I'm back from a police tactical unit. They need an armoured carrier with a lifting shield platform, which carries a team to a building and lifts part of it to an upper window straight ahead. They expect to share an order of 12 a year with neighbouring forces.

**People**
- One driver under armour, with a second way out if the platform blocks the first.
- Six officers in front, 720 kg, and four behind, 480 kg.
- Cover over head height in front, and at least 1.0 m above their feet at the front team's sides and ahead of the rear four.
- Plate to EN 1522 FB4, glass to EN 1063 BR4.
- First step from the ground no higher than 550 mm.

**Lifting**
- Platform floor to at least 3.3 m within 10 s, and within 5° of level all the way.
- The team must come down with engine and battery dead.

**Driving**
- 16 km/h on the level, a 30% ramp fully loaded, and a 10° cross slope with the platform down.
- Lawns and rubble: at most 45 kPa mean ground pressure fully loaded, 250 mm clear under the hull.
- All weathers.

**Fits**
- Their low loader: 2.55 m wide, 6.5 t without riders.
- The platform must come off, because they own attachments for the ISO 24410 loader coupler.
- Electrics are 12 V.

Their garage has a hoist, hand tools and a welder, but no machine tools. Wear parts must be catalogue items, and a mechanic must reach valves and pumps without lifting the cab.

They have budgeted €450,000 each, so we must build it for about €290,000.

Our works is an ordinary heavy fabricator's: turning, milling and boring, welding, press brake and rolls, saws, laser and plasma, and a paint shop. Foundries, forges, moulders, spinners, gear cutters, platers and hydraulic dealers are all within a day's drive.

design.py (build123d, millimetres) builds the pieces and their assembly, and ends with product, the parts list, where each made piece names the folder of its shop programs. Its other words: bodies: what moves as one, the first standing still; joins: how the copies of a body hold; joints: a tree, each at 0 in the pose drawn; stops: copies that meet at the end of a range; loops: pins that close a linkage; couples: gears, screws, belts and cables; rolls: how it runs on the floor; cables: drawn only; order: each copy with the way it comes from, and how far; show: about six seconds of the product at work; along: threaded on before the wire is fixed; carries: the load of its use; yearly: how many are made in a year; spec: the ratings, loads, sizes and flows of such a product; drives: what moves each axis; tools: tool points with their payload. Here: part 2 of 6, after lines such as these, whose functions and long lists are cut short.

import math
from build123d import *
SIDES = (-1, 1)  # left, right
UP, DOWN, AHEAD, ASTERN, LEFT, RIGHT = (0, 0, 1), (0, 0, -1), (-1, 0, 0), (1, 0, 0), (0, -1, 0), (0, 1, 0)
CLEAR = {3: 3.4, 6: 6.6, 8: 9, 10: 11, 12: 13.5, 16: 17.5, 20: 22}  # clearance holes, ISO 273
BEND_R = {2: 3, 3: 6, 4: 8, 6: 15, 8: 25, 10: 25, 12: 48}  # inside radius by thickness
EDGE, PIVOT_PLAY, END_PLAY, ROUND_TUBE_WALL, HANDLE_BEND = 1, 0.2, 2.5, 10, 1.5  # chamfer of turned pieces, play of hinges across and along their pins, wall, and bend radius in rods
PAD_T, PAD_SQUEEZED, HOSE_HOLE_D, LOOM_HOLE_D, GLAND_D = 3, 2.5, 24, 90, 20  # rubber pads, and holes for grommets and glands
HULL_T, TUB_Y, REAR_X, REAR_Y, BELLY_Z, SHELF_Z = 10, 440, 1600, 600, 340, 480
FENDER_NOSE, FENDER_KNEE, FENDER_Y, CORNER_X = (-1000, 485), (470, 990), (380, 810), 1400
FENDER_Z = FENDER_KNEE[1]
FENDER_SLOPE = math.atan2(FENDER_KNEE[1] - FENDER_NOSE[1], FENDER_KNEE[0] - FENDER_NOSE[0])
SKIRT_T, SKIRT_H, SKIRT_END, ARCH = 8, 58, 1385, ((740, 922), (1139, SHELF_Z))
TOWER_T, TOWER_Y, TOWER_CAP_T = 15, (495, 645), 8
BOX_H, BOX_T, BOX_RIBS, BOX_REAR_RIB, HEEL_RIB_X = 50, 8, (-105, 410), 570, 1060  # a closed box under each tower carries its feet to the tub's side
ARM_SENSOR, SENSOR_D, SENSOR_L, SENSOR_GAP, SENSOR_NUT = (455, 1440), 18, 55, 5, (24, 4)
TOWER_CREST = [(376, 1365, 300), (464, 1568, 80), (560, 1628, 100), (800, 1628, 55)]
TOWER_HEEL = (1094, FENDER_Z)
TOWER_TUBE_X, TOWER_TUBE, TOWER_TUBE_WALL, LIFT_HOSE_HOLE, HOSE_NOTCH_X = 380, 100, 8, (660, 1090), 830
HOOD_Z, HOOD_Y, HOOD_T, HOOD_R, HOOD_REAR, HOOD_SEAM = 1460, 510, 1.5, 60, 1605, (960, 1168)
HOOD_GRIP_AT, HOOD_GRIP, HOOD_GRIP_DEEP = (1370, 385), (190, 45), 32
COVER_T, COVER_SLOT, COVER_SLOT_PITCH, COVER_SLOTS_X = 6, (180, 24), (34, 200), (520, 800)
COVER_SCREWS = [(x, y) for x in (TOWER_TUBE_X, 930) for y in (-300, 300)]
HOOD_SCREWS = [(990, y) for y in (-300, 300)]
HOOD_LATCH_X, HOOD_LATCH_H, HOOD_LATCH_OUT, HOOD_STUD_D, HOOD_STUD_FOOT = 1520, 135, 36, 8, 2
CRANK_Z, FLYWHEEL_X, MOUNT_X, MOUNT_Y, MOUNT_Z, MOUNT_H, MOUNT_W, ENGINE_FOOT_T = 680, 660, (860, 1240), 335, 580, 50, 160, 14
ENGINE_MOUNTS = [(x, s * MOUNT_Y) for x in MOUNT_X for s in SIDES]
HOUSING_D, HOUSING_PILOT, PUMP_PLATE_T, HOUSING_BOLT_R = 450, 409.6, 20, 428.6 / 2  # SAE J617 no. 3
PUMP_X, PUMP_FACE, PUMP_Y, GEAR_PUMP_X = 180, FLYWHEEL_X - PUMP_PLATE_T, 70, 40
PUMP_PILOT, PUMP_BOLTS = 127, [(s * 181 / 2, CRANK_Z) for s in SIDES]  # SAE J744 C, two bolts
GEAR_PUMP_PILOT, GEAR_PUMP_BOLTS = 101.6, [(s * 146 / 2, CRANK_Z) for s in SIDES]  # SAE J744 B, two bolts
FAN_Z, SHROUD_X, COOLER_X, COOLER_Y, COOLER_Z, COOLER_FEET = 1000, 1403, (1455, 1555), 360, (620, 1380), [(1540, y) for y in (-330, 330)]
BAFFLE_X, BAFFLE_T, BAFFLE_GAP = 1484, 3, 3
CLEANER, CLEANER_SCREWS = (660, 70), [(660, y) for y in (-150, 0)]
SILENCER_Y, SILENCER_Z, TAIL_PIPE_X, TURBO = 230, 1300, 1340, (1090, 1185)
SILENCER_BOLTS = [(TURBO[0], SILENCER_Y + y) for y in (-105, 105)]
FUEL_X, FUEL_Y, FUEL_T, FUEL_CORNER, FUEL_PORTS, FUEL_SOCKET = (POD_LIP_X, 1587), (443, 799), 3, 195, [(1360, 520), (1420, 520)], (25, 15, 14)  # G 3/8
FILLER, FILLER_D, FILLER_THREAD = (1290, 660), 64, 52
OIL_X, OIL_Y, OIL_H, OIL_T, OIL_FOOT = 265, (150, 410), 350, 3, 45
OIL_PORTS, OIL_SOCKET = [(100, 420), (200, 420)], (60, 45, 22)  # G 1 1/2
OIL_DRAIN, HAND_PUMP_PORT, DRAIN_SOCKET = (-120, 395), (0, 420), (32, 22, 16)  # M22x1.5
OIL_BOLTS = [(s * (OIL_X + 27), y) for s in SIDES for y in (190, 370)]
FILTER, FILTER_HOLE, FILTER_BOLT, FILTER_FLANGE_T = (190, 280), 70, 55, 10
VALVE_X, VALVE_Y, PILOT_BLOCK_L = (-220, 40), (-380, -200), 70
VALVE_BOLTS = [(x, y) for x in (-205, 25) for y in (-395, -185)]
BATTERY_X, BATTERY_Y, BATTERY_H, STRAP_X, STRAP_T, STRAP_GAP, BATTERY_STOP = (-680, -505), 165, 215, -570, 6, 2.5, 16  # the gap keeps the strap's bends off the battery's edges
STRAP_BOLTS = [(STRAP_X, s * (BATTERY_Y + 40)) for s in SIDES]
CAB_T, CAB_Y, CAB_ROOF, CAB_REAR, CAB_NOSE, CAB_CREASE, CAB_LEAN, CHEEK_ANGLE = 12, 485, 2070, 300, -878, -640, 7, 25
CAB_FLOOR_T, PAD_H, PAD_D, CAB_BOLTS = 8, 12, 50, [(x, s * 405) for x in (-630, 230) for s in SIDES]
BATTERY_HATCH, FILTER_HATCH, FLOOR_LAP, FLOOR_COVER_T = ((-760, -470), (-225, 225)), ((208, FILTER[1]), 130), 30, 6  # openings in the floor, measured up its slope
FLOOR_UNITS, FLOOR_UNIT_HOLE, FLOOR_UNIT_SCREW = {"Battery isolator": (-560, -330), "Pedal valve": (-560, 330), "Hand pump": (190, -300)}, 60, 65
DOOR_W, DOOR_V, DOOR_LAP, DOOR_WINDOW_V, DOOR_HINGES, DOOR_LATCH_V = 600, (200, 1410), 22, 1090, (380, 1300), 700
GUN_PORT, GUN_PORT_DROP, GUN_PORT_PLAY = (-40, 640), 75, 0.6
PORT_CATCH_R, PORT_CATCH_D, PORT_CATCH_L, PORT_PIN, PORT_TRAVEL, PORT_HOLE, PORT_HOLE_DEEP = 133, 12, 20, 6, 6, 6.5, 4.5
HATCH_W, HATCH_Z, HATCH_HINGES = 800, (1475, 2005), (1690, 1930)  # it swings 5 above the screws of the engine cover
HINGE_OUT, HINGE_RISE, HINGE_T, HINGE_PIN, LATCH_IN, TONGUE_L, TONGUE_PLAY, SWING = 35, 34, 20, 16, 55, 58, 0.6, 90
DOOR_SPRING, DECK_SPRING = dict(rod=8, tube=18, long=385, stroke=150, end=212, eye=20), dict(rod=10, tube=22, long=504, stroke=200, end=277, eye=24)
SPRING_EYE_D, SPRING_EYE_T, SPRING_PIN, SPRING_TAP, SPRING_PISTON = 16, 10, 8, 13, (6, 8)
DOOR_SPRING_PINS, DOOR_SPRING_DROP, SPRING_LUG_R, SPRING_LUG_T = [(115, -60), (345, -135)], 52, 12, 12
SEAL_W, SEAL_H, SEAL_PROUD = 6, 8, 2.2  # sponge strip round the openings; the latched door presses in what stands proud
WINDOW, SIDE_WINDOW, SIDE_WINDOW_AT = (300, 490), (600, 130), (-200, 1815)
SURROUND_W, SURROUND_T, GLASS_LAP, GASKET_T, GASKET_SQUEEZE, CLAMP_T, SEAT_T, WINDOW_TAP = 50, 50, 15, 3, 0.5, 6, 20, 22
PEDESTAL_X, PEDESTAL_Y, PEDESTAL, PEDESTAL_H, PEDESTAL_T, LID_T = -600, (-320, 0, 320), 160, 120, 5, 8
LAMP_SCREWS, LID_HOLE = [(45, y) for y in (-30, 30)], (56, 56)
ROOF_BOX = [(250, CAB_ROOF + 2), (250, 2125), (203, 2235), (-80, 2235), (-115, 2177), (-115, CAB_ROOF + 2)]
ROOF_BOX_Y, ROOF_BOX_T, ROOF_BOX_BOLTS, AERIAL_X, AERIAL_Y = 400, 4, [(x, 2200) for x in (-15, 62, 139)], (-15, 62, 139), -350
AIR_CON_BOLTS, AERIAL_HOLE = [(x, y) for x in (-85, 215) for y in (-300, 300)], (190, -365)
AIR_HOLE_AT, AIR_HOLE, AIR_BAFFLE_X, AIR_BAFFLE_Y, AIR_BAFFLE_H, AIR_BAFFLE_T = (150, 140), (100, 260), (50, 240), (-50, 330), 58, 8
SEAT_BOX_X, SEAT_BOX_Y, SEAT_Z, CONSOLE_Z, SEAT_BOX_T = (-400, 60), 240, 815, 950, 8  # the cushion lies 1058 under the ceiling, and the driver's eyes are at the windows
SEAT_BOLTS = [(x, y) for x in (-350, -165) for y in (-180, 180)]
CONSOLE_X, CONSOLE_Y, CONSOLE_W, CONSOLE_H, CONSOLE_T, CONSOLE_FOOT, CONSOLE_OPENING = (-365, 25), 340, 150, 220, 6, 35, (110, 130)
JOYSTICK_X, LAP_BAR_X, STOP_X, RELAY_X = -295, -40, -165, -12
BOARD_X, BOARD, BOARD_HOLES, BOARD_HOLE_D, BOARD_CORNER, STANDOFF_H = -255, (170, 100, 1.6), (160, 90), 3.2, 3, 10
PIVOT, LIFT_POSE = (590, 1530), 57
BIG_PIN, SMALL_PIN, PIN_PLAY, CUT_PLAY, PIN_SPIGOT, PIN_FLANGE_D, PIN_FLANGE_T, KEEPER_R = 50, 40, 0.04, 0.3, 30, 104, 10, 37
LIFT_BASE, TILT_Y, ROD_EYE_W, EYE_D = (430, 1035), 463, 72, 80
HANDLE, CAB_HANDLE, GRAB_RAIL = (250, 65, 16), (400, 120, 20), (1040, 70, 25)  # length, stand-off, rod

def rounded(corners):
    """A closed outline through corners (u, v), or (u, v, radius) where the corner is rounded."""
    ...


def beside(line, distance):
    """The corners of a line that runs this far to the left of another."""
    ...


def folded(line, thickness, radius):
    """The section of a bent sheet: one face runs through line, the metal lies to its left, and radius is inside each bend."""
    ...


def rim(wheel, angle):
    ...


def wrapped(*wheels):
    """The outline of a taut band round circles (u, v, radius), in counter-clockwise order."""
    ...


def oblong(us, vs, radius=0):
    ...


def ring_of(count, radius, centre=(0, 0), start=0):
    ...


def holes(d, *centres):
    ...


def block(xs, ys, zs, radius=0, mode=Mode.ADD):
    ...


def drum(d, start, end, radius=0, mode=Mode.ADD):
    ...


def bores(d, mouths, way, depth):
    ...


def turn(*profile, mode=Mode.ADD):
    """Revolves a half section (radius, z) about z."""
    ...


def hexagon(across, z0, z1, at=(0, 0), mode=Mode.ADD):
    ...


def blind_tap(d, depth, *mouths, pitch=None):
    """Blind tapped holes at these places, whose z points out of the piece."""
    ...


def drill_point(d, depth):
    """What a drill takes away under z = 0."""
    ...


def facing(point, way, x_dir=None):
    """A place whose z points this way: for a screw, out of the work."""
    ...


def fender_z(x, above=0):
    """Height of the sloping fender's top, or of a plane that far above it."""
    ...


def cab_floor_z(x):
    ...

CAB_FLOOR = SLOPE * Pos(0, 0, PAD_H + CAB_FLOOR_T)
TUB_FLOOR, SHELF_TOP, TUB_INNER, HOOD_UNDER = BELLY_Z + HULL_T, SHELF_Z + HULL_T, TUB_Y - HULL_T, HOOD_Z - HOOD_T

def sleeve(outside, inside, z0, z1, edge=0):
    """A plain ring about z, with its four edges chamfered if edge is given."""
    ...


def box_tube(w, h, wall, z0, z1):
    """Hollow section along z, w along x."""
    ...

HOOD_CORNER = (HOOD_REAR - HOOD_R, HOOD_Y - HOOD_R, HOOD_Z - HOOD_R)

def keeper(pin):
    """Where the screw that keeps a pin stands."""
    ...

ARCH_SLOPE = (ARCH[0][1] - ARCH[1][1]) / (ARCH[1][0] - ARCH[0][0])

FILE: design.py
def make_heel_rib():
    """Stands in the pod, on the back of its front plate."""
    top = FENDER_Z - HULL_T
    foot = ARCH[0][1] - (HEEL_RIB_X - TOWER_T / 2 - ARCH[0][0]) * ARCH_SLOPE + HULL_T * math.hypot(1, ARCH_SLOPE)
    with BuildPart() as rib:
        with BuildSketch(Plane.YZ):
            add(rounded([(TUB_Y, top), (TUB_Y, foot), (TUB_Y + 80, foot), (700, top - 40, 10), (700, top)]))
        extrude(amount=TOWER_T / 2, both=True)
    return rib.part


def baffle(outline, thickness):
    """Closes the bay round the cooler, so that its hot air can only leave to the rear."""
    with BuildPart() as plate:
        with BuildSketch(Plane.YZ.offset(BAFFLE_X)):
            add(rounded([*outline, *((-p[0], *p[1:]) for p in outline[::-1])]))
            add(oblong((-COOLER_Y - BAFFLE_GAP, COOLER_Y + BAFFLE_GAP), (COOLER_Z[0] - BAFFLE_GAP, COOLER_Z[1] + BAFFLE_GAP), 12), mode=Mode.SUBTRACT)
        extrude(amount=thickness)
    return plate.part


def make_tub_baffle():
    return baffle([(TUB_INNER, SHELF_TOP), (TUB_INNER, FENDER_Z - HULL_T), (FENDER_Y[0], FENDER_Z - HULL_T), (FENDER_Y[0], FENDER_Z)], BAFFLE_T)


def make_hood_baffle():
    return baffle([(HOOD_Y - HOOD_T, FENDER_Z + BAFFLE_GAP), (HOOD_Y - HOOD_T, HOOD_UNDER, HOOD_R - HOOD_T)], HOOD_T)


def tower_plate(outline, keepers, more_holes=()):
    with BuildPart() as plate:
        with BuildSketch(Plane.XZ):
            add(rounded([*outline, (*FENDER_KNEE, BEND_R[HULL_T] + HULL_T)]))
            holes(BIG_PIN, PIVOT, LIFT_BASE)
            holes(10, *map(keeper, keepers))
            for d, at in more_holes:
                holes(d, at)
        extrude(amount=TOWER_T / 2, both=True)
    return plate.part


def make_outer_tower():
    return tower_plate([(373, fender_z(373)), (355, 1110, 300), *TOWER_CREST, TOWER_HEEL], [PIVOT, LIFT_BASE])


def make_inner_tower():
    """Its upper tapped hole only holds it on the fixture that it shares with the outer plate."""
    front = [(-90, fender_z(-90)), (-81, 946, 300), (2, 1233, 30), (*TOWER_CREST[0][:2], 60)]
    return tower_plate([*front, *TOWER_CREST[1:], (877, HOOD_Z, 15), (HOOD_SEAM[0] - 2, HOOD_Z, 10), (HOOD_SEAM[1] - 2, FENDER_Z)], [PIVOT, LIFT_BASE], [(LOOM_HOLE_D, LIFT_HOSE_HOLE), (SENSOR_D, ARM_SENSOR)])


def make_arm_sensor():
    """Its face, z = 0, is covered by the arm up to about 5 degrees of lift."""
    with BuildPart() as sensor:
        turn((0, 0), (SENSOR_D / 2, 0, 0.5), (SENSOR_D / 2, 10 - SENSOR_L), (6, 10 - SENSOR_L), (6, -SENSOR_L), (0, -SENSOR_L))
    return sensor.part


def make_sensor_nut():
    across, high = SENSOR_NUT
    with BuildPart() as nut:
        hexagon(across, 0, high)
        bores(SENSOR_D, [(0, 0, 0)], UP, high)
    return nut.part


def make_tower_cap():
    crest = TOWER_CREST[-1][:2]
    foot = Vector(TOWER_HEEL) + (Vector(crest) - Vector(TOWER_HEEL)).normalized() * 4.5
    with BuildPart() as cap:
        with BuildSketch(Plane.XZ):
            add(folded([(foot.X, foot.Y), crest, (685, crest[1])], TOWER_CAP_T, TOWER_CREST[-1][2] - TOWER_CAP_T))
        extrude(amount=(TOWER_Y[1] - TOWER_Y[0]) / 2 - TOWER_T, both=True)
    return cap.part


def make_tower_tube():
    with BuildPart() as tube:
        add(box_tube(TOWER_TUBE, TOWER_TUBE, TOWER_TUBE_WALL, -TOWER_Y[0], TOWER_Y[0]))
        bores(8, [(0, TOWER_TUBE / 2, y) for x, y in COVER_SCREWS if x == TOWER_TUBE_X], LEFT, TOWER_TUBE_WALL)
    return tube.part


def make_hood_ledge():
    half = [(905, TOWER_Y[0]), (950, TOWER_Y[0]), (950, 440, 10), (1015, 400, 10)]
    with BuildPart() as ledge:
        with BuildSketch(Plane.XY.offset(HOOD_UNDER)):
            add(rounded([*half, *((p[0], -p[1], *p[2:]) for p in half[::-1])]))
            holes(8, *(at for at in COVER_SCREWS + HOOD_SCREWS if at[0] != TOWER_TUBE_X))
        extrude(amount=-HULL_T)
    return ledge.part


def make_engine_cover():
    with BuildPart() as cover:
        with BuildSketch(Plane.XY.offset(HOOD_UNDER)):
            add(oblong((CAB_REAR + 8, HOOD_SEAM[0] - 2), (1 - TOWER_Y[0], TOWER_Y[0] - 1), 5))
            with Locations(*((HOSE_NOTCH_X, s * TOWER_Y[0]) for s in SIDES)):  # hoses to the arms
                RectangleRounded(140, 120, 20, mode=Mode.SUBTRACT)
            holes(CLEAR[8], *COVER_SCREWS, *CLEANER_SCREWS)
            with Locations(*((x, 0) for x in COVER_SLOTS_X)), GridLocations(*COVER_SLOT_PITCH, 5, 4):  # cooling air comes in here
                SlotOverall(*COVER_SLOT, rotation=90, mode=Mode.SUBTRACT)
        extrude(amount=COVER_T)
    return cover.part


def make_hood():
    with BuildPart() as hood:
        with BuildSketch(Plane.YZ.offset(HOOD_SEAM[0])):
            add(folded([(HOOD_Y, FENDER_Z), (HOOD_Y, HOOD_Z), (-HOOD_Y, HOOD_Z), (-HOOD_Y, FENDER_Z)], HOOD_T, HOOD_R - HOOD_T))
        extrude(amount=HOOD_CORNER[0] - HOOD_SEAM[0])
        with BuildSketch(Plane.XZ):  # the seam follows the tower's slope
            add(rounded([(HOOD_SEAM[0], FENDER_Z), (HOOD_SEAM[1] + 2, FENDER_Z), (HOOD_SEAM[0] + 30, HOOD_CORNER[2] - 4), (HOOD_SEAM[0], HOOD_CORNER[2] - 4)]))
        extrude(amount=HOOD_Y, both=True, mode=Mode.SUBTRACT)
        with BuildSketch(Plane.XY.offset(HOOD_Z)):  # the shoulders begin behind the towers' corners
            for s in SIDES:
                add(oblong((HOOD_SEAM[0], HOOD_SEAM[0] + 30), sorted((s * (HOOD_CORNER[1] - 4), s * HOOD_Y))))
        extrude(amount=-HOOD_R - 4, mode=Mode.SUBTRACT)
        bores(CLEAR[8], [(*at, HOOD_Z) for at in HOOD_SCREWS], DOWN, HOOD_T)
        bores(90, [(TAIL_PIPE_X, SILENCER_Y, HOOD_Z)], DOWN, HOOD_T)
        with BuildSketch(Plane.XY.offset(HOOD_Z)):
            with Locations(*((HOOD_GRIP_AT[0], s * HOOD_GRIP_AT[1]) for s in SIDES)):
                RectangleRounded(*HOOD_GRIP, 8)
        extrude(amount=-HOOD_T, mode=Mode.SUBTRACT)
    return hood.part


def make_hood_grip():
    """A flush tray handle. Its barbs catch under the sheet, and the fingers hook under its lip."""
    long, wide = HOOD_GRIP
    with BuildPart() as grip:
        extrude(oblong((-long / 2 - 8, long / 2 + 8), (-wide / 2 - 8, wide / 2 + 8), 12), amount=4)
        extrude(oblong((0.2 - long / 2, long / 2 - 0.2), (0.2 - wide / 2, wide / 2 - 0.2), 8), amount=-HOOD_GRIP_DEEP)
        with BuildSketch(Plane.YZ):
            for s in SIDES:
                add(rounded([(s * (wide / 2 - 1), -HOOD_T), (s * (wide / 2 + 0.6), -HOOD_T), (s * (wide / 2 - 1), -HOOD_T - 8)]))
        extrude(amount=long / 4, both=True)
        block((3 - long / 2, long / 2 - 3), (2 - wide / 2, wide / 2 - 2), (2 - HOOD_GRIP_DEEP, 0), 5, Mode.SUBTRACT)
        extrude(Pos(0, 0, -8) * oblong((10 - long / 2, long / 2 - 10), (4 - wide / 2, wide / 2 - 14), 6), amount=12, mode=Mode.SUBTRACT)
    return grip.part


def make_hood_grille():
    x, y, z = HOOD_CORNER
    with BuildPart() as grille:
        with BuildSketch(Plane.XY.offset(FENDER_Z)):  # rolled round to both sides
            add(folded([(x, -HOOD_Y), (HOOD_REAR, -HOOD_Y), (HOOD_REAR, HOOD_Y), (x, HOOD_Y)], HOOD_T, HOOD_R - HOOD_T))
        extrude(amount=z - FENDER_Z)
        with BuildSketch(Plane.XZ):  # and over the top
            add(folded([(HOOD_REAR, z), (HOOD_REAR, HOOD_Z), (x, HOOD_Z)], HOOD_T, HOOD_R - HOOD_T))
        extrude(amount=y, both=True)
        with BuildSketch(Plane.YZ.offset(HOOD_REAR)):
            with Locations((0, (FENDER_Z + z) / 2)), GridLocations(400, 40, 2, 9):
                SlotOverall(360, 22)
        extrude(amount=-HOOD_T, mode=Mode.SUBTRACT)
    return grille.part


def make_hood_corner():
    with BuildPart() as corner:
        Sphere(HOOD_R)
        Sphere(HOOD_R - HOOD_T, mode=Mode.SUBTRACT)
        block((0, HOOD_R), (0, HOOD_R), (0, HOOD_R), mode=Mode.INTERSECT)
    return corner.part


def make_hood_latch():
    """Rubber draw latch: its foot on the fender, its eye over a stud on the hood's side, y = 0."""
    with BuildPart() as latch:
        block((-16, 16), (0, HOOD_LATCH_OUT + 12), (0, 5))
        drum(16, (0, 12, 2), (0, 12, HOOD_LATCH_H - 15))
        block((-12, 12), (HOOD_STUD_FOOT, HOOD_STUD_FOOT + 5), (HOOD_LATCH_H - 30, HOOD_LATCH_H + 14))
        drum(18, (-36, 12, HOOD_LATCH_H - 22), (36, 12, HOOD_LATCH_H - 22), 5)
        bores(CLEAR[6], [(0, HOOD_LATCH_OUT, 0)], UP, 5)
        bores(0.96 * HOOD_STUD_D, [(0, HOOD_STUD_FOOT, HOOD_LATCH_H)], RIGHT, 5)
    return latch.part


def make_hood_stud():
    with BuildPart() as keeper_stud:
        neck, foot = HOOD_STUD_D / 2, HOOD_STUD_FOOT
        turn((0, 0), (12, 0), (12, foot), (neck, foot), (neck, foot + 5), (6, foot + 5), (6, foot + 8, 2), (0, foot + 8))
    return keeper_stud.part


# Power unit and tanks

ENGINE_FOOT = MOUNT_Z + MOUNT_H
HOUSING_BOLTS = ring_of(12, HOUSING_BOLT_R, (0, CRANK_Z), 15)


def make_engine_bracket():
    with BuildPart() as bracket:
        with BuildSketch(Plane.YZ):
            add(folded([(TUB_INNER, MOUNT_Z - 100), (TUB_INNER, MOUNT_Z), (MOUNT_Y - 45, MOUNT_Z)], HULL_T, BEND_R[HULL_T]))
        extrude(amount=MOUNT_W / 2, both=True)
        bores(CLEAR[12], [(0, MOUNT_Y, MOUNT_Z)], DOWN, HULL_T)
    return bracket.part


def make_engine_mount():
    with BuildPart() as mount:
        turn((0, -37), (6, -37, 1), (6, 0), (37.5, 0), (37.5, MOUNT_H), (6, MOUNT_H), (6, MOUNT_H - 12), (0, MOUNT_H - 12))
    return mount.part


def make_diesel_engine():
    x = FLYWHEEL_X
    with BuildPart() as engine:
        drum(HOUSING_D, (x, 0, CRANK_Z), (x + 100, 0, CRANK_Z), 2)  # flywheel housing
        block((x + 90, 1330), (-150, 150), (600, 1020), 15)  # crankcase
        block((790, 1170), (-125, 125), (450, 620), 25)  # sump
        block((770, 1320), (-125, 125), (1000, 1130), 10)  # head
        block((790, 1300), (-85, 85), (1110, 1200), 22)  # rocker cover
        for mount_x, mount_y in ENGINE_MOUNTS:
            block((mount_x - 40, mount_x + 40), (math.copysign(140, mount_y), mount_y + math.copysign(38, mount_y)), (ENGINE_FOOT, ENGINE_FOOT + ENGINE_FOOT_T))
        drum(80, (800, 150, 1070), (1290, 150, 1070), 15)  # exhaust manifold
        drum(150, (TURBO[0] - 45, SILENCER_Y, 1085), (TURBO[0] + 45, SILENCER_Y, 1085), 25)  # turbine
        drum(130, (TURBO[0] - 150, SILENCER_Y, 1085), (TURBO[0] - 35, SILENCER_Y, 1085), 30)  # compressor
        block((TURBO[0] - 35, TURBO[0] + 35), (SILENCER_Y - 120, SILENCER_Y + 120), (TURBO[1] - 35, TURBO[1]))
        drum(70, (800, -145, 1075), (1290, -145, 1075), 15)  # inlet manifold
        drum(110, (x + 90, -190, 760), (1010, -190, 760), 12)  # starter
        drum(140, (1190, 205, 900), (1350, 205, 900), 15)  # alternator
        block((1110, 1320), (-240, -140), (830, 960), 15)  # injection pump
        drum(90, (980, -185, 850), (980, -185, 1000), 15)  # fuel filter
        drum(95, (1000, 140, 760), (1000, 280, 760), 15)  # oil filter
        drum(170, (1320, 0, CRANK_Z), (1372, 0, CRANK_Z), 4)  # crank pulley
        drum(130, (1320, 0, FAN_Z), (1420, 0, FAN_Z), 6)  # water pump and fan hub
        for k in range(7):
            with Locations(Pos(1402, 0, FAN_Z) * Rot(360 * k / 7, 0, 0) * Pos(0, 0, 160) * Rot(0, 0, 22)):
                Box(4, 100, 220)
        bores(HOUSING_PILOT, [(x, 0, CRANK_Z)], ASTERN, 8)
        bores(10, [(x, *at) for at in HOUSING_BOLTS], ASTERN, 22)
        bores(10, [(*at, TURBO[1]) for at in SILENCER_BOLTS], DOWN, 22)
        bores(CLEAR[12], [(*at, ENGINE_FOOT) for at in ENGINE_MOUNTS], UP, ENGINE_FOOT_T)
    return engine.part


def make_pump_plate():
    with BuildPart() as plate:
        drum(HOUSING_D, (PUMP_FACE, 0, CRANK_Z), (FLYWHEEL_X, 0, CRANK_Z), 1)
        drum(HOUSING_PILOT - 0.1, (PUMP_FACE + 1, 0, CRANK_Z), (FLYWHEEL_X + 5, 0, CRANK_Z), 1)
        for d, places in ((PUMP_PILOT + 0.1, [(0, CRANK_Z)]), (16, PUMP_BOLTS), (CLEAR[10], HOUSING_BOLTS)):
            bores(d, [(PUMP_FACE, *at) for at in places], ASTERN, PUMP_PLATE_T + 5)
    return plate.part


def make_tandem_pump():
    x = PUMP_FACE
    with BuildPart() as pump:
        drum(PUMP_PILOT, (x - 5, 0, CRANK_Z), (x + 12, 0, CRANK_Z), 1)
        block((x - 20, x), (-107, 107), (CRANK_Z - 75, CRANK_Z + 75))
        drum(130, (PUMP_X, 0, CRANK_Z), (x - 10, 0, CRANK_Z))
        block((PUMP_X, PUMP_X + 30), (-87, 87), (CRANK_Z - 62, CRANK_Z + 62))
        for start in (PUMP_X + 15, PUMP_X + 235):  # one section for each track, its servo on top
            block((start, start + 195), (-PUMP_Y, PUMP_Y), (CRANK_Z - 105, CRANK_Z + 95), 18)
            block((start + 45, start + 150), (-55, 55), (CRANK_Z + 85, CRANK_Z + 140), 8)
        bores(CLEAR[16], [(x, *at) for at in PUMP_BOLTS], AHEAD, 20)
        bores(GEAR_PUMP_PILOT + 0.1, [(PUMP_X, 0, CRANK_Z)], ASTERN, 11)
        bores(12, [(PUMP_X, *at) for at in GEAR_PUMP_BOLTS], ASTERN, 26)
    return pump.part


def make_gear_pump():
    with BuildPart() as pump:
        drum(GEAR_PUMP_PILOT, (PUMP_X - 5, 0, CRANK_Z), (PUMP_X + 9.5, 0, CRANK_Z), 1)
        block((PUMP_X - 15, PUMP_X), (-87, 87), (CRANK_Z - 60, CRANK_Z + 60))
        block((GEAR_PUMP_X, PUMP_X - 5), (-55, 55), (CRANK_Z - 70, CRANK_Z + 70), 14)
        bores(CLEAR[12], [(PUMP_X, *at) for at in GEAR_PUMP_BOLTS], AHEAD, 15)
    return pump.part


def make_cooler():
    with BuildPart() as cooler:
        (x0, x1), (z0, z1) = COOLER_X, COOLER_Z
        block((x0 + 10, x1 - 10), (1 - COOLER_Y, COOLER_Y - 1), (z0 + 60, z1 - 60))  # water and oil cores side by side
        for zs in ((z0, z0 + 80), (z1 - 80, z1)):
            block(COOLER_X, (-COOLER_Y, COOLER_Y), zs, 12)
        drum(590, (SHROUD_X, 0, FAN_Z), (x0 + 12, 0, FAN_Z))  # the shroud reaches half way over the fan
        bores(570, [(SHROUD_X, 0, FAN_Z)], ASTERN, x0 + 10 - SHROUD_X)
        drum(48, (x0 + 62, -200, z1 - 5), (x0 + 62, -200, z1 + 25), 5)  # pressure cap
        for x, y in COOLER_FEET:
            block((x - 45, x + 25), (y - math.copysign(60, y), y + math.copysign(20, y)), (SHELF_TOP, SHELF_TOP + 14))
            block((x - 45, x + 10), (y - math.copysign(60, y), y - math.copysign(30, y)), (SHELF_TOP + 4, 640))
            bores(10, [(x, y, SHELF_TOP)], UP, 14)
    return cooler.part


def make_air_cleaner():
    x, y = CLEANER
    with BuildPart() as cleaner:
        drum(200, (x, -220, 1330), (x, 200, 1330), 20)
        drum(90, (x, y, 1330), (x, y, 1210))  # the inlet looks down, out of the rain that falls through the cover's slots
        bores(82, [(x, y, 1210)], UP, 40)
        drum(62, (x, 160, 1330), (x, 160, 1225))  # outlet
        for _, at in CLEANER_SCREWS:  # mounting bands
            drum(208, (x, at - 15, 1330), (x, at + 15, 1330))
            block((x - 40, x + 40), (at - 15, at + 15), (1410, HOOD_UNDER))
        bores(8, [(*at, HOOD_UNDER) for at in CLEANER_SCREWS], DOWN, 18)
    return cleaner.part


def make_silencer():
    with BuildPart() as silencer:
        drum(165, (1030, SILENCER_Y, SILENCER_Z), (1400, SILENCER_Y, SILENCER_Z), 15)
        drum(64, (TURBO[0], SILENCER_Y, TURBO[1]), (TURBO[0], SILENCER_Y, SILENCER_Z))
        block((TURBO[0] - 35, TURBO[0] + 35), (SILENCER_Y - 120, SILENCER_Y + 120), (TURBO[1], TURBO[1] + 10))
        drum(64, (TAIL_PIPE_X, SILENCER_Y, SILENCER_Z), (TAIL_PIPE_X, SILENCER_Y, HOOD_Z + 22))
        bores(60, [(TAIL_PIPE_X, SILENCER_Y, HOOD_Z + 22)], DOWN, 90)
        bores(CLEAR[10], [(*at, TURBO[1]) for at in SILENCER_BOLTS], UP, 10)
    return silencer.part


FUEL_TOP = FENDER_Z - HULL_T - PAD_T
FUEL_PLAN = [(FUEL_X[1], FUEL_Y[0]), (FUEL_X[1], FUEL_Y[1] - FUEL_CORNER), (FUEL_X[1] - FUEL_CORNER, FUEL_Y[1]), (FUEL_X[0], FUEL_Y[1]), (FUEL_X[0], FUEL_Y[0])]


def make_fuel_tank_wall():
    with BuildPart() as wall:
        with BuildSketch():
            add(folded(FUEL_PLAN[:-1], FUEL_T, BEND_R[FUEL_T]))
        extrude(amount=(FUEL_TOP - SHELF_Z) / 2, both=True)
    return wall.part


def make_fuel_tank_front():
    with BuildPart() as front:
        with BuildSketch(Plane.YZ.offset(FUEL_X[0])):
            add(oblong((FUEL_Y[0], FUEL_Y[1] - FUEL_T), ((SHELF_Z - FUEL_TOP) / 2, (FUEL_TOP - SHELF_Z) / 2)))
        extrude(amount=FUEL_T)
    return front.part


def fuel_tank_back(side):
    """Bottom, inner side and top in one, fitted inside the wall."""
    with BuildPart() as back:
        with BuildSketch(Plane.YZ.offset(FUEL_X[0])):
            add(folded([(FUEL_Y[1], FUEL_TOP), (FUEL_Y[0], FUEL_TOP), (FUEL_Y[0], SHELF_Z), (FUEL_Y[1], SHELF_Z)], FUEL_T, BEND_R[FUEL_T]))
        extrude(amount=FUEL_X[1] - FUEL_X[0])
        with BuildSketch(Plane.XY.offset(SHELF_Z)):
            inside = beside(FUEL_PLAN, FUEL_T)
            add(rounded([inside[0], *((*p, BEND_R[FUEL_T]) for p in inside[1:-2]), *inside[-2:]]))
        extrude(amount=FUEL_TOP - SHELF_Z, mode=Mode.INTERSECT)
        bores(FILLER_THREAD + 2, [(*FILLER, FUEL_TOP)], DOWN, FUEL_T)
        bores(FUEL_SOCKET[0] + CUT_PLAY, [(x, FUEL_Y[0], z) for x, z in FUEL_PORTS], RIGHT, FUEL_T)
        if side < 0:
            mirror(about=Plane.XZ, mode=Mode.REPLACE)
    return back.part


def make_left_fuel_tank_back():
    return fuel_tank_back(-1)


def make_right_fuel_tank_back():
    return fuel_tank_back(1)


def make_rubber_pad():
    with BuildPart() as pad:
        block((-40, 40), (-40, 40), (0, PAD_T))
    return pad.part


FILLER_H = FENDER_Z - FUEL_TOP


def make_filler_neck():
    """Ends flush with the fender."""
    return sleeve(FILLER_D, FILLER_THREAD, 0, FILLER_H)


def make_filler_cap():
    with BuildPart() as cap:
        turn((0, -FILLER_H), (FILLER_THREAD / 2, -FILLER_H, 1), (FILLER_THREAD / 2, 0), (FILLER_D / 2, 0), (FILLER_D / 2, 3, 2), (0, 3))
        for s in SIDES:  # finger wells
            block((-14, 14), (s * 4, s * 17), (-8, 6), 3, Mode.SUBTRACT)
    return cap.part


OIL_TOP = TUB_FLOOR + OIL_H
OIL_INSIDE = ((OIL_T - OIL_X, OIL_X - OIL_T), (TUB_FLOOR + 12, OIL_TOP - OIL_T))


def make_oil_tank_top():
    """Both feet, both ends and the top in one."""
    half = [(OIL_X + OIL_FOOT, TUB_FLOOR + OIL_T), (OIL_X, TUB_FLOOR + OIL_T), (OIL_X, OIL_TOP)]
    with BuildPart() as top:
        with BuildSketch(Plane.XZ.offset(-OIL_Y[1])):
            add(folded([*half, *((-x, z) for x, z in half[::-1])], OIL_T, BEND_R[OIL_T]))
        extrude(amount=OIL_Y[1] - OIL_Y[0])
        bores(CLEAR[10], [(*at, TUB_FLOOR) for at in OIL_BOLTS], UP, OIL_T)
        bores(FILTER_HOLE, [(*FILTER, OIL_TOP)], DOWN, OIL_T)
    return top.part


def make_oil_tank_trough():
    """The inner side and the bottom in one."""
    foot, top = OIL_INSIDE[1]
    with BuildPart() as trough:
        with BuildSketch(Plane.YZ):
            add(folded([(OIL_Y[0], top), (OIL_Y[0], foot), (OIL_Y[1] - OIL_T, foot)], OIL_T, BEND_R[OIL_T]))
        extrude(amount=OIL_X - OIL_T, both=True)
        with BuildSketch(Plane.XZ):
            add(oblong(OIL_INSIDE[0], (foot - 20, top), BEND_R[OIL_T]))
        extrude(amount=-OIL_Y[1], mode=Mode.INTERSECT)
        bores(OIL_SOCKET[0] + CUT_PLAY, [(x, OIL_Y[0], z) for x, z in OIL_PORTS], RIGHT, OIL_T)
        bores(DRAIN_SOCKET[0] + CUT_PLAY, [(x, OIL_Y[0], z) for x, z in (OIL_DRAIN, HAND_PUMP_PORT)], RIGHT, OIL_T)
    return trough.part


def make_oil_tank_side():
    (x0, x1), (z0, z1) = OIL_INSIDE
    with BuildPart() as side:
        with BuildSketch(Plane.XZ.offset(-OIL_Y[1])):
            add(rounded([(x0, z0), (x1, z0), (x1, z1, BEND_R[OIL_T]), (x0, z1, BEND_R[OIL_T])]))
        extrude(amount=OIL_T)
    return side.part


def make_filter_flange():
    with BuildPart() as flange:
        with BuildSketch():
            RectangleRounded(100, 2 * FILTER_BOLT + 30, 15)
            holes(FILTER_HOLE, (0, 0))
            holes(6, *((0, s * FILTER_BOLT) for s in SIDES))
        extrude(amount=FILTER_FLANGE_T)
    return flange.part


def weld_socket(outside, bore, long):
    """Lies flush with the tank's outside, z = 0; a hose's end fitting screws into it."""
    return sleeve(outside, bore, -long, 0)


def make_fuel_socket():
    return weld_socket(*FUEL_SOCKET)


def make_oil_socket():
    return weld_socket(*OIL_SOCKET)


def make_drain_socket():
    return weld_socket(*DRAIN_SOCKET)


def make_drain_plug():
    r = DRAIN_SOCKET[1] / 2
    with BuildPart() as plug:
        turn((0, -14), (r - 1, -14), (r, -13), (r, 0), (13.5, 0), (13.5, 4, 0.5), (0, 4))
        hexagon(10, -3.5, 4, mode=Mode.SUBTRACT)
    return plug.part


def make_return_filter():
    with BuildPart() as housing:
        drum(68, (0, 0, -220), (0, 0, 0), 4)
        block((-42, 42), (-FILTER_BOLT - 12, FILTER_BOLT + 12), (0, 8))
        drum(80, (0, 0, 0), (0, 0, 70), 8)
        hexagon(30, 68, 82)
        bores(CLEAR[6], [(0, s * FILTER_BOLT, 0) for s in SIDES], UP, 8)
    return housing.part


def make_valve_bank():
    with BuildPart() as valve:
        block(VALVE_X, (VALVE_Y[0] - 30, VALVE_Y[1] + 30), (TUB_FLOOR, TUB_FLOOR + 12))
        block(VALVE_X, VALVE_Y, (TUB_FLOOR + 5, TUB_FLOOR + 110), 5)
        for k in range(5):  # inlet, lift, tilt, auxiliary, and the outlet with the levelling section
            x = VALVE_X[0] + 2 + 52 * k
            block((x, x + 48), (VALVE_Y[0] + 10, VALVE_Y[1] - 10), (TUB_FLOOR + 100, TUB_FLOOR + 150), 5)
        block((VALVE_X[0] - PILOT_BLOCK_L, VALVE_X[0] + 6), VALVE_Y, (TUB_FLOOR + 15, TUB_FLOOR + 85), 3)  # pilot block with the creep valve, and its five solenoids
        for k in range(5):
            x, y = VALVE_X[0] - PILOT_BLOCK_L / 2, VALVE_Y[0] + 20 + 35 * k
            drum(32, (x, y, TUB_FLOOR + 80), (x, y, TUB_FLOOR + 140), 3)
        for x in (-142, -90, -38):  # spool caps
            drum(36, (x, VALVE_Y[1] - 5, TUB_FLOOR + 70), (x, VALVE_Y[1] + 70, TUB_FLOOR + 70), 4)
        bores(CLEAR[10], [(*at, TUB_FLOOR) for at in VALVE_BOLTS], UP, 12)
    return valve.part


def make_battery():
    top = TUB_FLOOR + BATTERY_H
    with BuildPart() as battery:
        block(BATTERY_X, (-BATTERY_Y, BATTERY_Y), (TUB_FLOOR, top), 8)
        for s in SIDES:
            drum(18, (BATTERY_X[0] + 35, s * 120, top - 2), (BATTERY_X[0] + 35, s * 120, top + 16))
    return battery.part


def make_battery_strap():
    t = STRAP_T
    side = BATTERY_Y + STRAP_GAP + t
    half = [(BATTERY_Y + 58, TUB_FLOOR + t), (side, TUB_FLOOR + t), (side, TUB_FLOOR + BATTERY_H + PAD_SQUEEZED + t)]
    with BuildPart() as strap:
        with BuildSketch(Plane.YZ.offset(STRAP_X)):
            add(folded([*half, *((-y, z) for y, z in half[::-1])], t, BEND_R[t]))
        extrude(amount=25, both=True)
        bores(CLEAR[10], [(*at, TUB_FLOOR) for at in STRAP_BOLTS], UP, t)
    return strap.part


def make_battery_stop():
    with BuildPart() as stop:
        Box(BATTERY_STOP, BATTERY_Y, BATTERY_STOP)
    return stop.part


# Cab

CAB_INNER, CAB_CEILING, CAB_BACK = CAB_Y - CAB_T, CAB_ROOF - CAB_T, CAB_REAR - CAB_T
LEAN, CHEEK = math.radians(CAB_LEAN), math.radians(CHEEK_ANGLE)
FRONT = facing((CAB_NOSE, 0, cab_floor_z(CAB_NOSE)), (-math.cos(LEAN), 0, math.sin(LEAN)), LEFT) * Pos(0, 0, CAB_T)  # on the front plate's face: x to the left, y up it
BACK = facing((CAB_REAR, 0, 0), ASTERN, RIGHT)  # on the rear wall's face: x to the right, y up
FRONT_H = (CAB_CEILING - FRONT.position.Z) / math.cos(LEAN)
HATCH_MID = HATCH_Z[1] - 220  # the height of its window and latch
WIRE_HOLE = (-90, -CONSOLE_Y)
FLOOR_WIRE_X = (CAB_FLOOR.inverse() * Pos(WIRE_HOLE[0], 0, cab_floor_z(WIRE_HOLE[0]))).position.X
BATTERY_COVER_BOLTS = [(x + s * FLOOR_LAP / 2, y) for x, s in zip(BATTERY_HATCH[0], SIDES) for y in (-180, 180)]
FILTER_COVER_BOLTS = ring_of(2, (FILTER_HATCH[1] + FLOOR_LAP) / 2, FILTER_HATCH[0])


def cheek_width(z):
    """From the crease to the back of the front plate."""
    return (CAB_CREASE - CAB_T * math.sin(CHEEK) - CAB_NOSE - (z - cab_floor_z(CAB_NOSE)) * math.tan(LEAN)) / math.cos(CHEEK)


def nose_y(z):
    """Half the front plate's width."""
    return CAB_INNER + CAB_T * math.cos(CHEEK) - cheek_width(z) * math.sin(CHEEK) + 4


def make_cab_floor():
    along = lambda x: x / math.cos(FENDER_SLOPE) + (PAD_H + CAB_FLOOR_T) * math.tan(FENDER_SLOPE)
    half = [(along(CAB_NOSE - 18), nose_y(cab_floor_z(CAB_NOSE)) - 4), (along(CAB_CREASE - 8), CAB_Y), (along(CAB_REAR + 4), CAB_Y)]
    with BuildPart() as floor:
        with BuildSketch(Plane.XY.offset(PAD_H)):
            add(rounded([*half, *((x, -y) for x, y in half[::-1])]))
            holes(CLEAR[12], *CAB_BOLTS)
            add(oblong(*BATTERY_HATCH, 20), mode=Mode.SUBTRACT)
            holes(FILTER_HATCH[1], FILTER_HATCH[0])
            holes(8, *BATTERY_COVER_BOLTS, *FILTER_COVER_BOLTS)
            holes(LOOM_HOLE_D, *((FLOOR_WIRE_X, s * WIRE_HOLE[1]) for s in SIDES))  # harness and pilot hoses
            for at in FLOOR_UNITS.values():
                holes(FLOOR_UNIT_HOLE, at)
                holes(8, *ring_of(2, FLOOR_UNIT_SCREW, at))
        extrude(amount=CAB_FLOOR_T)
    return floor.part


def make_battery_cover():
    with BuildPart() as cover:
        with BuildSketch():
            add(oblong(*((low - FLOOR_LAP, high + FLOOR_LAP) for low, high in BATTERY_HATCH), 20))
            holes(CLEAR[8], *BATTERY_COVER_BOLTS)
        extrude(amount=FLOOR_COVER_T)
    return cover.part


def make_filter_cover():
    with BuildPart() as cover:
        with BuildSketch():
            with Locations(FILTER_HATCH[0]):
                Circle(FILTER_HATCH[1] / 2 + FLOOR_LAP)
            holes(CLEAR[8], *FILTER_COVER_BOLTS)
        extrude(amount=FLOOR_COVER_T)
    return cover.part


FLOOR_UNIT_BOSS = (FLOOR_UNIT_HOLE / 2 - 2, 55)  # radius and depth of what reaches through the floor and takes the leads


def floor_unit_foot():
    block((-FLOOR_UNIT_SCREW - 12, FLOOR_UNIT_SCREW + 12), (-42, 42), (0, 8))
    drum(2 * FLOOR_UNIT_BOSS[0], (0, 0, -FLOOR_UNIT_BOSS[1]), (0, 0, 0))
    bores(CLEAR[8], [(*at, 0) for at in ring_of(2, FLOOR_UNIT_SCREW)], UP, 8)


def make_battery_isolator():
    with BuildPart() as switch:
        floor_unit_foot()
        block((-52, 52), (-40, 40), (2, 48), 5)  # the fuses lie under its lid
        block((-8, 8), (-32, 32), (44, 72), 4)
    return switch.part


def make_pedal_valve():
    with BuildPart() as pedal:
        floor_unit_foot()
        drum(70, (0, 0, 2), (0, 0, 45), 6)
        block((-52, 52), (-40, 40), (40, 54), 4)
    return pedal.part


def make_hand_pump():
    """With no engine and no current, the driver pumps the arms down with it and keeps the platform level."""
    with BuildPart() as pump:
        floor_unit_foot()
        block((-50, 50), (-38, 38), (2, 95), 5)
        drum(36, (0, 30, 55), (0, 58, 55), 4)  # selector: lift or tilt, up or down
        block((-22, 22), (-16, 16), (88, 135), 6)
        drum(20, (0, 0, 125), (0, 0, 380))
        drum(30, (0, 0, 340), (0, 0, 450), 8)
    return pump.part


def make_cab_pad():
    return sleeve(PAD_D, 12, 0, PAD_H)


def make_cab_side():
    with BuildPart() as side:
        with BuildSketch(Plane.XZ):
            add(rounded([(CAB_CREASE, cab_floor_z(CAB_CREASE)), (CAB_BACK, cab_floor_z(CAB_BACK)), (CAB_BACK, CAB_CEILING, BEND_R[CAB_T]), (CAB_CREASE, CAB_CEILING)]))
            with Locations(SIDE_WINDOW_AT):
                RectangleRounded(*SIDE_WINDOW, 12, mode=Mode.SUBTRACT)
        extrude(amount=CAB_T / 2, both=True)
    return side.part

def make_cab_cheek():
    """x runs from the crease to the front plate."""
    foot = cab_floor_z(CAB_NOSE) + 2
    with BuildPart() as cheek:
        with BuildSketch(Plane.XZ):
            add(rounded([(0, cab_floor_z(CAB_CREASE)), (cheek_width(foot), foot), (cheek_width(CAB_CEILING), CAB_CEILING), (0, CAB_CEILING)]))
        extrude(amount=CAB_T / 2, both=True)
    return cheek.part


def opening(width, heights, inset=0):
    """What a door of this size covers."""
    lap = DOOR_LAP + inset
    return oblong((lap - width / 2, width / 2 - lap), (heights[0] + lap, heights[1] - lap), 40 - inset)


def edge_seal(width, heights):
    """Lines the opening's edge, as it stands before the shut door presses it. z = 0 is the wall's face."""
    with BuildPart() as seal:
        with BuildSketch(Plane.XY.offset(SEAL_PROUD)):
            add(opening(width, heights))
            add(opening(width, heights, SEAL_W), mode=Mode.SUBTRACT)
        extrude(amount=-SEAL_H)
    return seal.part


def make_door_seal():
    return edge_seal(DOOR_W, DOOR_V)


def make_hatch_seal():
    return edge_seal(HATCH_W, HATCH_Z)


def make_cab_front():
    low, high = nose_y(cab_floor_z(CAB_NOSE)), nose_y(CAB_CEILING)
    with BuildPart() as front:
        with BuildSketch():
            add(rounded([(-low, 0), (low, 0), (high, FRONT_H), (-high, FRONT_H)]))
            add(opening(DOOR_W, DOOR_V), mode=Mode.SUBTRACT)
        extrude(amount=-CAB_T)
    return front.part


def make_cab_roof():
    """Roof and rear wall in one."""
    nose = (FRONT * Pos(0, FRONT_H, 0)).position.X
    with BuildPart() as roof:
        with BuildSketch(Plane.XZ):
            add(folded([(CAB_REAR, cab_floor_z(CAB_REAR)), (CAB_REAR, CAB_ROOF), (nose, CAB_ROOF)], CAB_T, BEND_R[CAB_T]))
        extrude(amount=CAB_Y, both=True)
        with BuildSketch(Plane.XY.offset(CAB_ROOF)):
            for s in SIDES:
                add(rounded([(nose, s * CAB_Y), (nose, s * nose_y(CAB_CEILING)), (CAB_CREASE - 6, s * CAB_Y)]))
            with Locations(AIR_HOLE_AT):
                RectangleRounded(*AIR_HOLE, 20)
            with Locations(*((PEDESTAL_X, y) for y in PEDESTAL_Y)):  # lamp leads
                Circle(HOSE_HOLE_D / 2)
            with Locations(*AIR_CON_BOLTS):
                Circle(5)
            with Locations(AERIAL_HOLE):
                Circle(GLAND_D / 2)
        extrude(amount=-CAB_T, mode=Mode.SUBTRACT)
        with BuildSketch(Plane(BACK)):
            add(opening(HATCH_W, HATCH_Z))
        extrude(amount=-CAB_T, mode=Mode.SUBTRACT)
    return roof.part


def make_air_baffle():
    """Armours the roof's opening from below; the cooled air leaves at its ends."""
    (x0, x1), low = AIR_BAFFLE_X, CAB_CEILING - AIR_BAFFLE_H
    with BuildPart() as baffle_plate:
        with BuildSketch(Plane.XZ.offset(-AIR_BAFFLE_Y[1])):
            add(folded([(x0, CAB_CEILING), (x0, low), (x1, low), (x1, CAB_CEILING)], AIR_BAFFLE_T, BEND_R[AIR_BAFFLE_T]))
        extrude(amount=AIR_BAFFLE_Y[1] - AIR_BAFFLE_Y[0])
    return baffle_plate.part


PORT_PIVOT = (GUN_PORT[0], GUN_PORT[1] + GUN_PORT_DROP)
PORT_CATCHES = [rim((*PORT_PIVOT, PORT_CATCH_R), math.radians(angle)) for angle in (-90, 180)]  # shut and open


def make_cab_door():
    with BuildPart() as door:
        with BuildSketch():
            add(oblong((-DOOR_W / 2, DOOR_W / 2), DOOR_V, 50))
            with Locations((0, DOOR_WINDOW_V)):
                RectangleRounded(*WINDOW, 12, mode=Mode.SUBTRACT)
            holes(20, (DOOR_W / 2 - LATCH_IN, DOOR_LATCH_V))
            holes(70, GUN_PORT)
            holes(HINGE_PIN + PIVOT_PLAY, PORT_PIVOT)
        extrude(amount=CAB_T)
        for at in PORT_CATCHES:
            with Locations(facing((*at, 0), DOWN)):
                add(drill_point(PORT_HOLE, PORT_HOLE_DEEP), mode=Mode.SUBTRACT)
    return door.part


def make_gun_port_cover():
    """Hangs behind the port on a shoulder screw. The index bolt in its tail is its knob, and locks it shut and open."""
    tail = (0, GUN_PORT_DROP - PORT_CATCH_R)
    with BuildPart() as cover:
        with BuildSketch():
            add(wrapped((0, 0, 55), (0, GUN_PORT_DROP, 25)))
            add(wrapped((0, 0, 55), (*tail, 20)))
            holes(HINGE_PIN + PIVOT_PLAY, (0, GUN_PORT_DROP))
            holes(PORT_CATCH_D, tail)
        extrude(amount=CAB_T)
    return cover.part


def make_port_bolt():
    with BuildPart() as body:
        drum(PORT_CATCH_D, (0, 0, -PORT_CATCH_L), (0, 0, 0))
        hexagon(14, 0, 7)
        bores(PORT_PIN + 0.06, [(0, 0, 7)], DOWN, PORT_CATCH_L + 7)
        bores(8.5, [(0, 0, -6)], DOWN, PORT_TRAVEL + 2)  # spring room
    return body.part


def make_port_plunger():
    tip, r, collar = -PORT_CATCH_L - PORT_TRAVEL, PORT_PIN / 2, -6 - PORT_TRAVEL
    with BuildPart() as plunger:
        turn((0, tip), (r - 0.5, tip), (r, tip + 0.5), (r, collar - 2), (4.1, collar - 2), (4.1, collar), (r, collar), (r, 7.3), (7, 7.3), (7, 16, 3), (12.5, 22, 2), (11, 31, 4), (0, 31))
    return plunger.part


def make_hatch():
    with BuildPart() as hatch:
        with BuildSketch():
            add(oblong((-HATCH_W / 2, HATCH_W / 2), HATCH_Z, 40))
            with Locations((0, HATCH_MID)):
                RectangleRounded(*WINDOW[::-1], 12, mode=Mode.SUBTRACT)
            holes(20, (HATCH_W / 2 - LATCH_IN, HATCH_MID))
        extrude(amount=CAB_T)
    return hatch.part


def make_hinge_strap():
    """The pin's axis is y. The heel meets the wall when the door has swung a quarter turn."""
    foot = CAB_T - HINGE_RISE
    with BuildPart() as strap:
        with BuildSketch(Plane.XZ):
            add(rounded([(125, foot), (125, foot + 15), (20, 26, 30), (-HINGE_RISE, 26), (-22, foot, 18)]))
            holes(HINGE_PIN + PIVOT_PLAY, (0, 0))
        extrude(amount=HINGE_T / 2, both=True)
    return strap.part


def make_hinge_lug():
    with BuildPart() as lug:
        with BuildSketch(Plane.XZ):
            add(rounded([(-36, -HINGE_RISE), (18, -HINGE_RISE), (18, 22, 18), (-22, 22, 20)]))
            holes(12, (0, 0))
        extrude(amount=HINGE_T / 2, both=True)
    return lug.part


def spring_tube(rod, tube, stroke, end, eye, **_):
    """The eye's pin lies along y at the origin, and the rod points to +x."""
    wall, piston = SPRING_PISTON
    with BuildPart() as case:
        drum(SPRING_EYE_D, (0, -SPRING_EYE_T / 2, 0), (0, SPRING_EYE_T / 2, 0))
        drum(SPRING_EYE_T - 1, (5, 0, 0), (eye + 1, 0, 0))
        drum(tube, (eye, 0, 0), (end, 0, 0), 2)
        bores(tube - 3, [(eye + wall, 0, 0)], ASTERN, stroke + piston)
        bores(rod + 0.1, [(end, 0, 0)], AHEAD, end - eye - wall)
        bores(SPRING_PIN + 0.1, [(0, -SPRING_EYE_T / 2, 0)], RIGHT, SPRING_EYE_T)
    return case.part


def spring_rod(rod, tube, long, stroke, eye, **_):
    """Pushed right in."""
    (wall, piston), shut = SPRING_PISTON, long - stroke
    with BuildPart() as ram:
        drum(tube - 3.1, (eye + wall, 0, 0), (eye + wall + piston, 0, 0))
        drum(rod, (eye + wall, 0, 0), (shut - 12, 0, 0))
        drum(SPRING_EYE_T - 1, (shut - eye + 2, 0, 0), (shut - 5, 0, 0))
        drum(SPRING_EYE_D, (shut, -SPRING_EYE_T / 2, 0), (shut, SPRING_EYE_T / 2, 0))
        bores(SPRING_PIN + 0.1, [(shut, -SPRING_EYE_T / 2, 0)], RIGHT, SPRING_EYE_T)
    return ram.part


def make_door_spring_tube():
    return spring_tube(**DOOR_SPRING)


def make_door_spring_rod():
    return spring_rod(**DOOR_SPRING)


def make_spring_lug():
    """Stands on the door's inner face; the spring's eye lies on it, at y = 0."""
    r, foot = SPRING_LUG_R, -HINGE_RISE - DOOR_SPRING_PINS[0][1]
    with BuildPart() as lug:
        with BuildSketch(Plane.XZ):
            add(rounded([(-r, foot), (-r, -r, r - 2), (r, -r, r - 2), (r, foot)]))
            holes(6, (0, 0))
        extrude(amount=SPRING_LUG_T)
    return lug.part


def make_spring_bracket():
    """Stands on the wall above the opening; the spring's eye hangs under it, at y = 0."""
    r, wall, top = SPRING_LUG_R, -CAB_T - HINGE_RISE - DOOR_SPRING_PINS[1][1], DOOR_SPRING_DROP - SPRING_EYE_T
    with BuildPart() as bracket:
        with BuildSketch(Plane.YZ):
            add(rounded([(0, -r), (top + 5, -r, 10), (top + 5, wall), (top - DOOR_LAP + 2, wall), (top - DOOR_LAP + 2, r, 8), (0, r)]))
        extrude(amount=HINGE_T / 2, both=True)
        blind_tap(6, SPRING_TAP, facing((0, 0, 0), LEFT))
    return bracket.part


def make_latch_body():
    """z = 0 is the door's face."""
    with BuildPart() as body:
        turn((6.05, -CAB_T), (10, -CAB_T), (10, 0), (24, 0), (24, 12, 4), (6.05, 12))
    return body.part


def make_latch_handle():
    with BuildPart() as handle:
        drum(12, (0, 0, -CAB_T - 0.1), (0, 0, 14))
        block((-4, 4), (-4, 4), (-2 * CAB_T - 20, 0))
        drum(28, (0, 0, 12.1), (0, 0, 84), 3)
        block((-10, 10), (-130, 0), (66, 82), 6)
        block((-1, 1), (-5, 5), (76, 84), mode=Mode.SUBTRACT)  # keyhole
    return handle.part


def make_latch_tongue():
    back = -2 * CAB_T - TONGUE_PLAY
    with BuildPart() as tongue:
        drum(28, (0, 0, back - 30), (0, 0, -CAB_T - 0.1))
        block((0, TONGUE_L), (-14, 14), (back - 10, back), 2)
        block((-9, 9), (-110, 0), (back - 30, back - 16), 5)
        drum(12, (0, 0, back - 38), (0, 0, back - 28), 2)  # pressed in, it locks the handle outside
        block((-4, 4), (-4, 4), (-2 * CAB_T - 20, 0), mode=Mode.SUBTRACT)
    return tongue.part


def window_screws(size):
    """Three along each long side."""
    long, short = max(size), min(size)
    places = [(s * (short / 2 + SURROUND_W - 16), k * long / 2) for s in SIDES for k in (-1, 0, 1)]
    return places if size[1] > size[0] else [(v, u) for u, v in places]


def frame_sketch(size, outside, inside, corner=3):
    """A frame round a window's clear size; its edges stand this far out from it."""
    RectangleRounded(size[0] + 2 * outside, size[1] + 2 * outside, corner)
    RectangleRounded(size[0] + 2 * inside, size[1] + 2 * inside, 12, mode=Mode.SUBTRACT)


def surround(size):
    with BuildPart() as frame:
        with BuildSketch():
            frame_sketch(size, SURROUND_W, GLASS_LAP + GASKET_T + 1.5, 20)
        extrude(amount=SURROUND_T)
        blind_tap(8, WINDOW_TAP, *(Pos(*at, SURROUND_T) for at in window_screws(size)))
    return frame.part


def clamp_frame(size):
    with BuildPart() as frame:
        with BuildSketch():
            frame_sketch(size, SURROUND_W, 0, 20)
            holes(CLEAR[8], *window_screws(size))
        extrude(amount=CLAMP_T)
    return frame.part


def glass(size):
    with BuildPart() as pane:
        with BuildSketch(Plane.XY.offset(GASKET_T)):
            RectangleRounded(size[0] + 2 * GLASS_LAP, size[1] + 2 * GLASS_LAP, 10)
        extrude(amount=SURROUND_T - 2 * GASKET_T)
    return pane.part


def gasket(size):
    """Rubber channel round the glass. Its legs are 3.5 thick, and the clamp frame squeezes them to 3."""
    with BuildPart() as channel:
        with BuildSketch(Plane.XY.offset(-GASKET_SQUEEZE)):
            frame_sketch(size, GLASS_LAP + GASKET_T + 1, 0, 13)
        extrude(amount=SURROUND_T + 2 * GASKET_SQUEEZE)
        add(glass(size), mode=Mode.SUBTRACT)
    return channel.part


def make_window_surround():
    return surround(WINDOW)


def make_window_clamp():
    return clamp_frame(WINDOW)


def make_window_glass():
    return glass(WINDOW)


def make_window_gasket():
    return gasket(WINDOW)


def make_side_window_surround():
    return surround(SIDE_WINDOW)


def make_side_window_clamp():
    return clamp_frame(SIDE_WINDOW)


def make_side_window_glass():
    return glass(SIDE_WINDOW)


def make_side_window_gasket():
    return gasket(SIDE_WINDOW)


def handle_corners(size):
    long, out, _ = size
    return [(0, -long / 2, 0), (0, -long / 2, out), (0, long / 2, out), (0, long / 2, 0)]


def handle(size):
    """A U of round bar along y, standing on z = 0."""
    with BuildPart() as bar:
        with BuildLine():
            FilletPolyline(*handle_corners(size), radius=HANDLE_BEND * size[2])
        with BuildSketch():
            with Locations((0, -size[0] / 2)):
                Circle(size[2] / 2)
        sweep()
    return bar.part


def make_grab_handle():
    return handle(HANDLE)


def make_cab_handle():
    return handle(CAB_HANDLE)


def make_grab_rail():
    return handle(GRAB_RAIL)


def make_lamp_pedestal():
    return box_tube(PEDESTAL, PEDESTAL, PEDESTAL_T, 0, PEDESTAL_H)


def make_pedestal_lid():
    with BuildPart() as lid:
        with BuildSketch():
            RectangleRounded(PEDESTAL - 4, PEDESTAL - 4, 8)
            holes(8, *LAMP_SCREWS)
            holes(GLAND_D, LID_HOLE)
        extrude(amount=LID_T)
    return lid.part


def lamp_foot():
    block((-40, 56), (-42, 42), (0, 5))
    block((-25, 5), (-20, 20), (2, 45), 1)
    bores(CLEAR[8], [(*at, 0) for at in LAMP_SCREWS], UP, 5)


def make_work_lamp():
    with BuildPart() as lamp:
        lamp_foot()
        block((-75, 20), (-70, 70), (32, 145), 22)
        block((-80, -71), (-52, 52), (50, 127), mode=Mode.SUBTRACT)  # lens
    return lamp.part


def make_camera():
    with BuildPart() as camera:
        lamp_foot()
        block((-70, 28), (-48, 48), (32, 128), 14)
        drum(80, (-115, 0, 80), (-60, 0, 80), 4)
        bores(64, [(-115, 0, 80)], ASTERN, 18)  # lens, under its shade
    return camera.part


def make_air_conditioner():
    with BuildPart() as unit:
        block((-100, 230), (-320, 320), (CAB_ROOF, CAB_ROOF + 6))
        block((-68, 196), (-320, 320), (CAB_ROOF + 2, CAB_ROOF + 148), 10)
        for s in SIDES:  # rails for the cover
            block((-35, 160), (s * 310, s * (ROOF_BOX_Y - ROOF_BOX_T)), (2188, 2210))
            bores(8, [(x, s * (ROOF_BOX_Y - ROOF_BOX_T), z) for x, z in ROOF_BOX_BOLTS], (0, -s, 0), 18)
        bores(CLEAR[10], [(*at, CAB_ROOF) for at in AIR_CON_BOLTS], UP, 6)
    return unit.part


def make_roof_box():
    with BuildPart() as box:
        with BuildSketch(Plane.XZ):
            add(folded(ROOF_BOX, ROOF_BOX_T, BEND_R[ROOF_BOX_T]))
        extrude(amount=ROOF_BOX_Y - ROOF_BOX_T, both=True)
        with BuildSketch(Plane.XY.offset(ROOF_BOX[2][1])):
            with Locations((62, 30)), GridLocations(32, 300, 7, 2):  # condenser air
                SlotOverall(260, 14, rotation=90)
            with Locations(*((x, AERIAL_Y) for x in AERIAL_X)):
                Circle(CLEAR[6] / 2)
        extrude(amount=-ROOF_BOX_T, mode=Mode.SUBTRACT)
    return box.part


def make_roof_box_end():
    with BuildPart() as end:
        with BuildSketch(Plane.XZ):
            add(rounded([ROOF_BOX[0], *((*p, BEND_R[ROOF_BOX_T] + ROOF_BOX_T) for p in ROOF_BOX[1:-1]), ROOF_BOX[-1]]))
            holes(CLEAR[8], *ROOF_BOX_BOLTS)
        extrude(amount=ROOF_BOX_T / 2, both=True)
    return end.part


AERIAL_STUD = 13


def make_aerial():
    with BuildPart() as aerial:
        turn((0, -AERIAL_STUD), (3, -AERIAL_STUD), (3, 0), (9, 0), (9, 12), (4, 30), (3, 120, 2), (0, 120))
    return aerial.part


CONSOLE_TOP = CONSOLE_Z + CONSOLE_H
CONSOLE_SCREWS = [(x, y) for x in (CONSOLE_X[0] - CONSOLE_FOOT + 11, CONSOLE_X[1] + CONSOLE_FOOT - 11) for y in (-50, 50)]
BOARD_SCREWS = [(u * BOARD_HOLES[0] / 2, v * BOARD_HOLES[1] / 2) for u in SIDES for v in SIDES]
BOARD_AT = (BOARD_X, -CONSOLE_Y)
CONSOLE_PADS = [(x, y) for x in (JOYSTICK_X, LAP_BAR_X, STOP_X) for y in (-55, 55)]


def make_seat_box():
    """Its top runs back into the sloping floor."""
    x0, under = SEAT_BOX_X[0], SEAT_Z - SEAT_BOX_T
    x1 = x0 + (under - cab_floor_z(x0)) / math.tan(FENDER_SLOPE)
    with BuildPart() as box:
        with BuildSketch(Plane.XZ):
            add(folded([(x1, SEAT_Z), (x0, SEAT_Z), (x0, cab_floor_z(x0 + SEAT_BOX_T))], SEAT_BOX_T, BEND_R[SEAT_BOX_T]))
        extrude(amount=SEAT_BOX_Y, both=True)
        bores(8, [(*at, SEAT_Z) for at in SEAT_BOLTS], DOWN, SEAT_BOX_T)
    return box.part
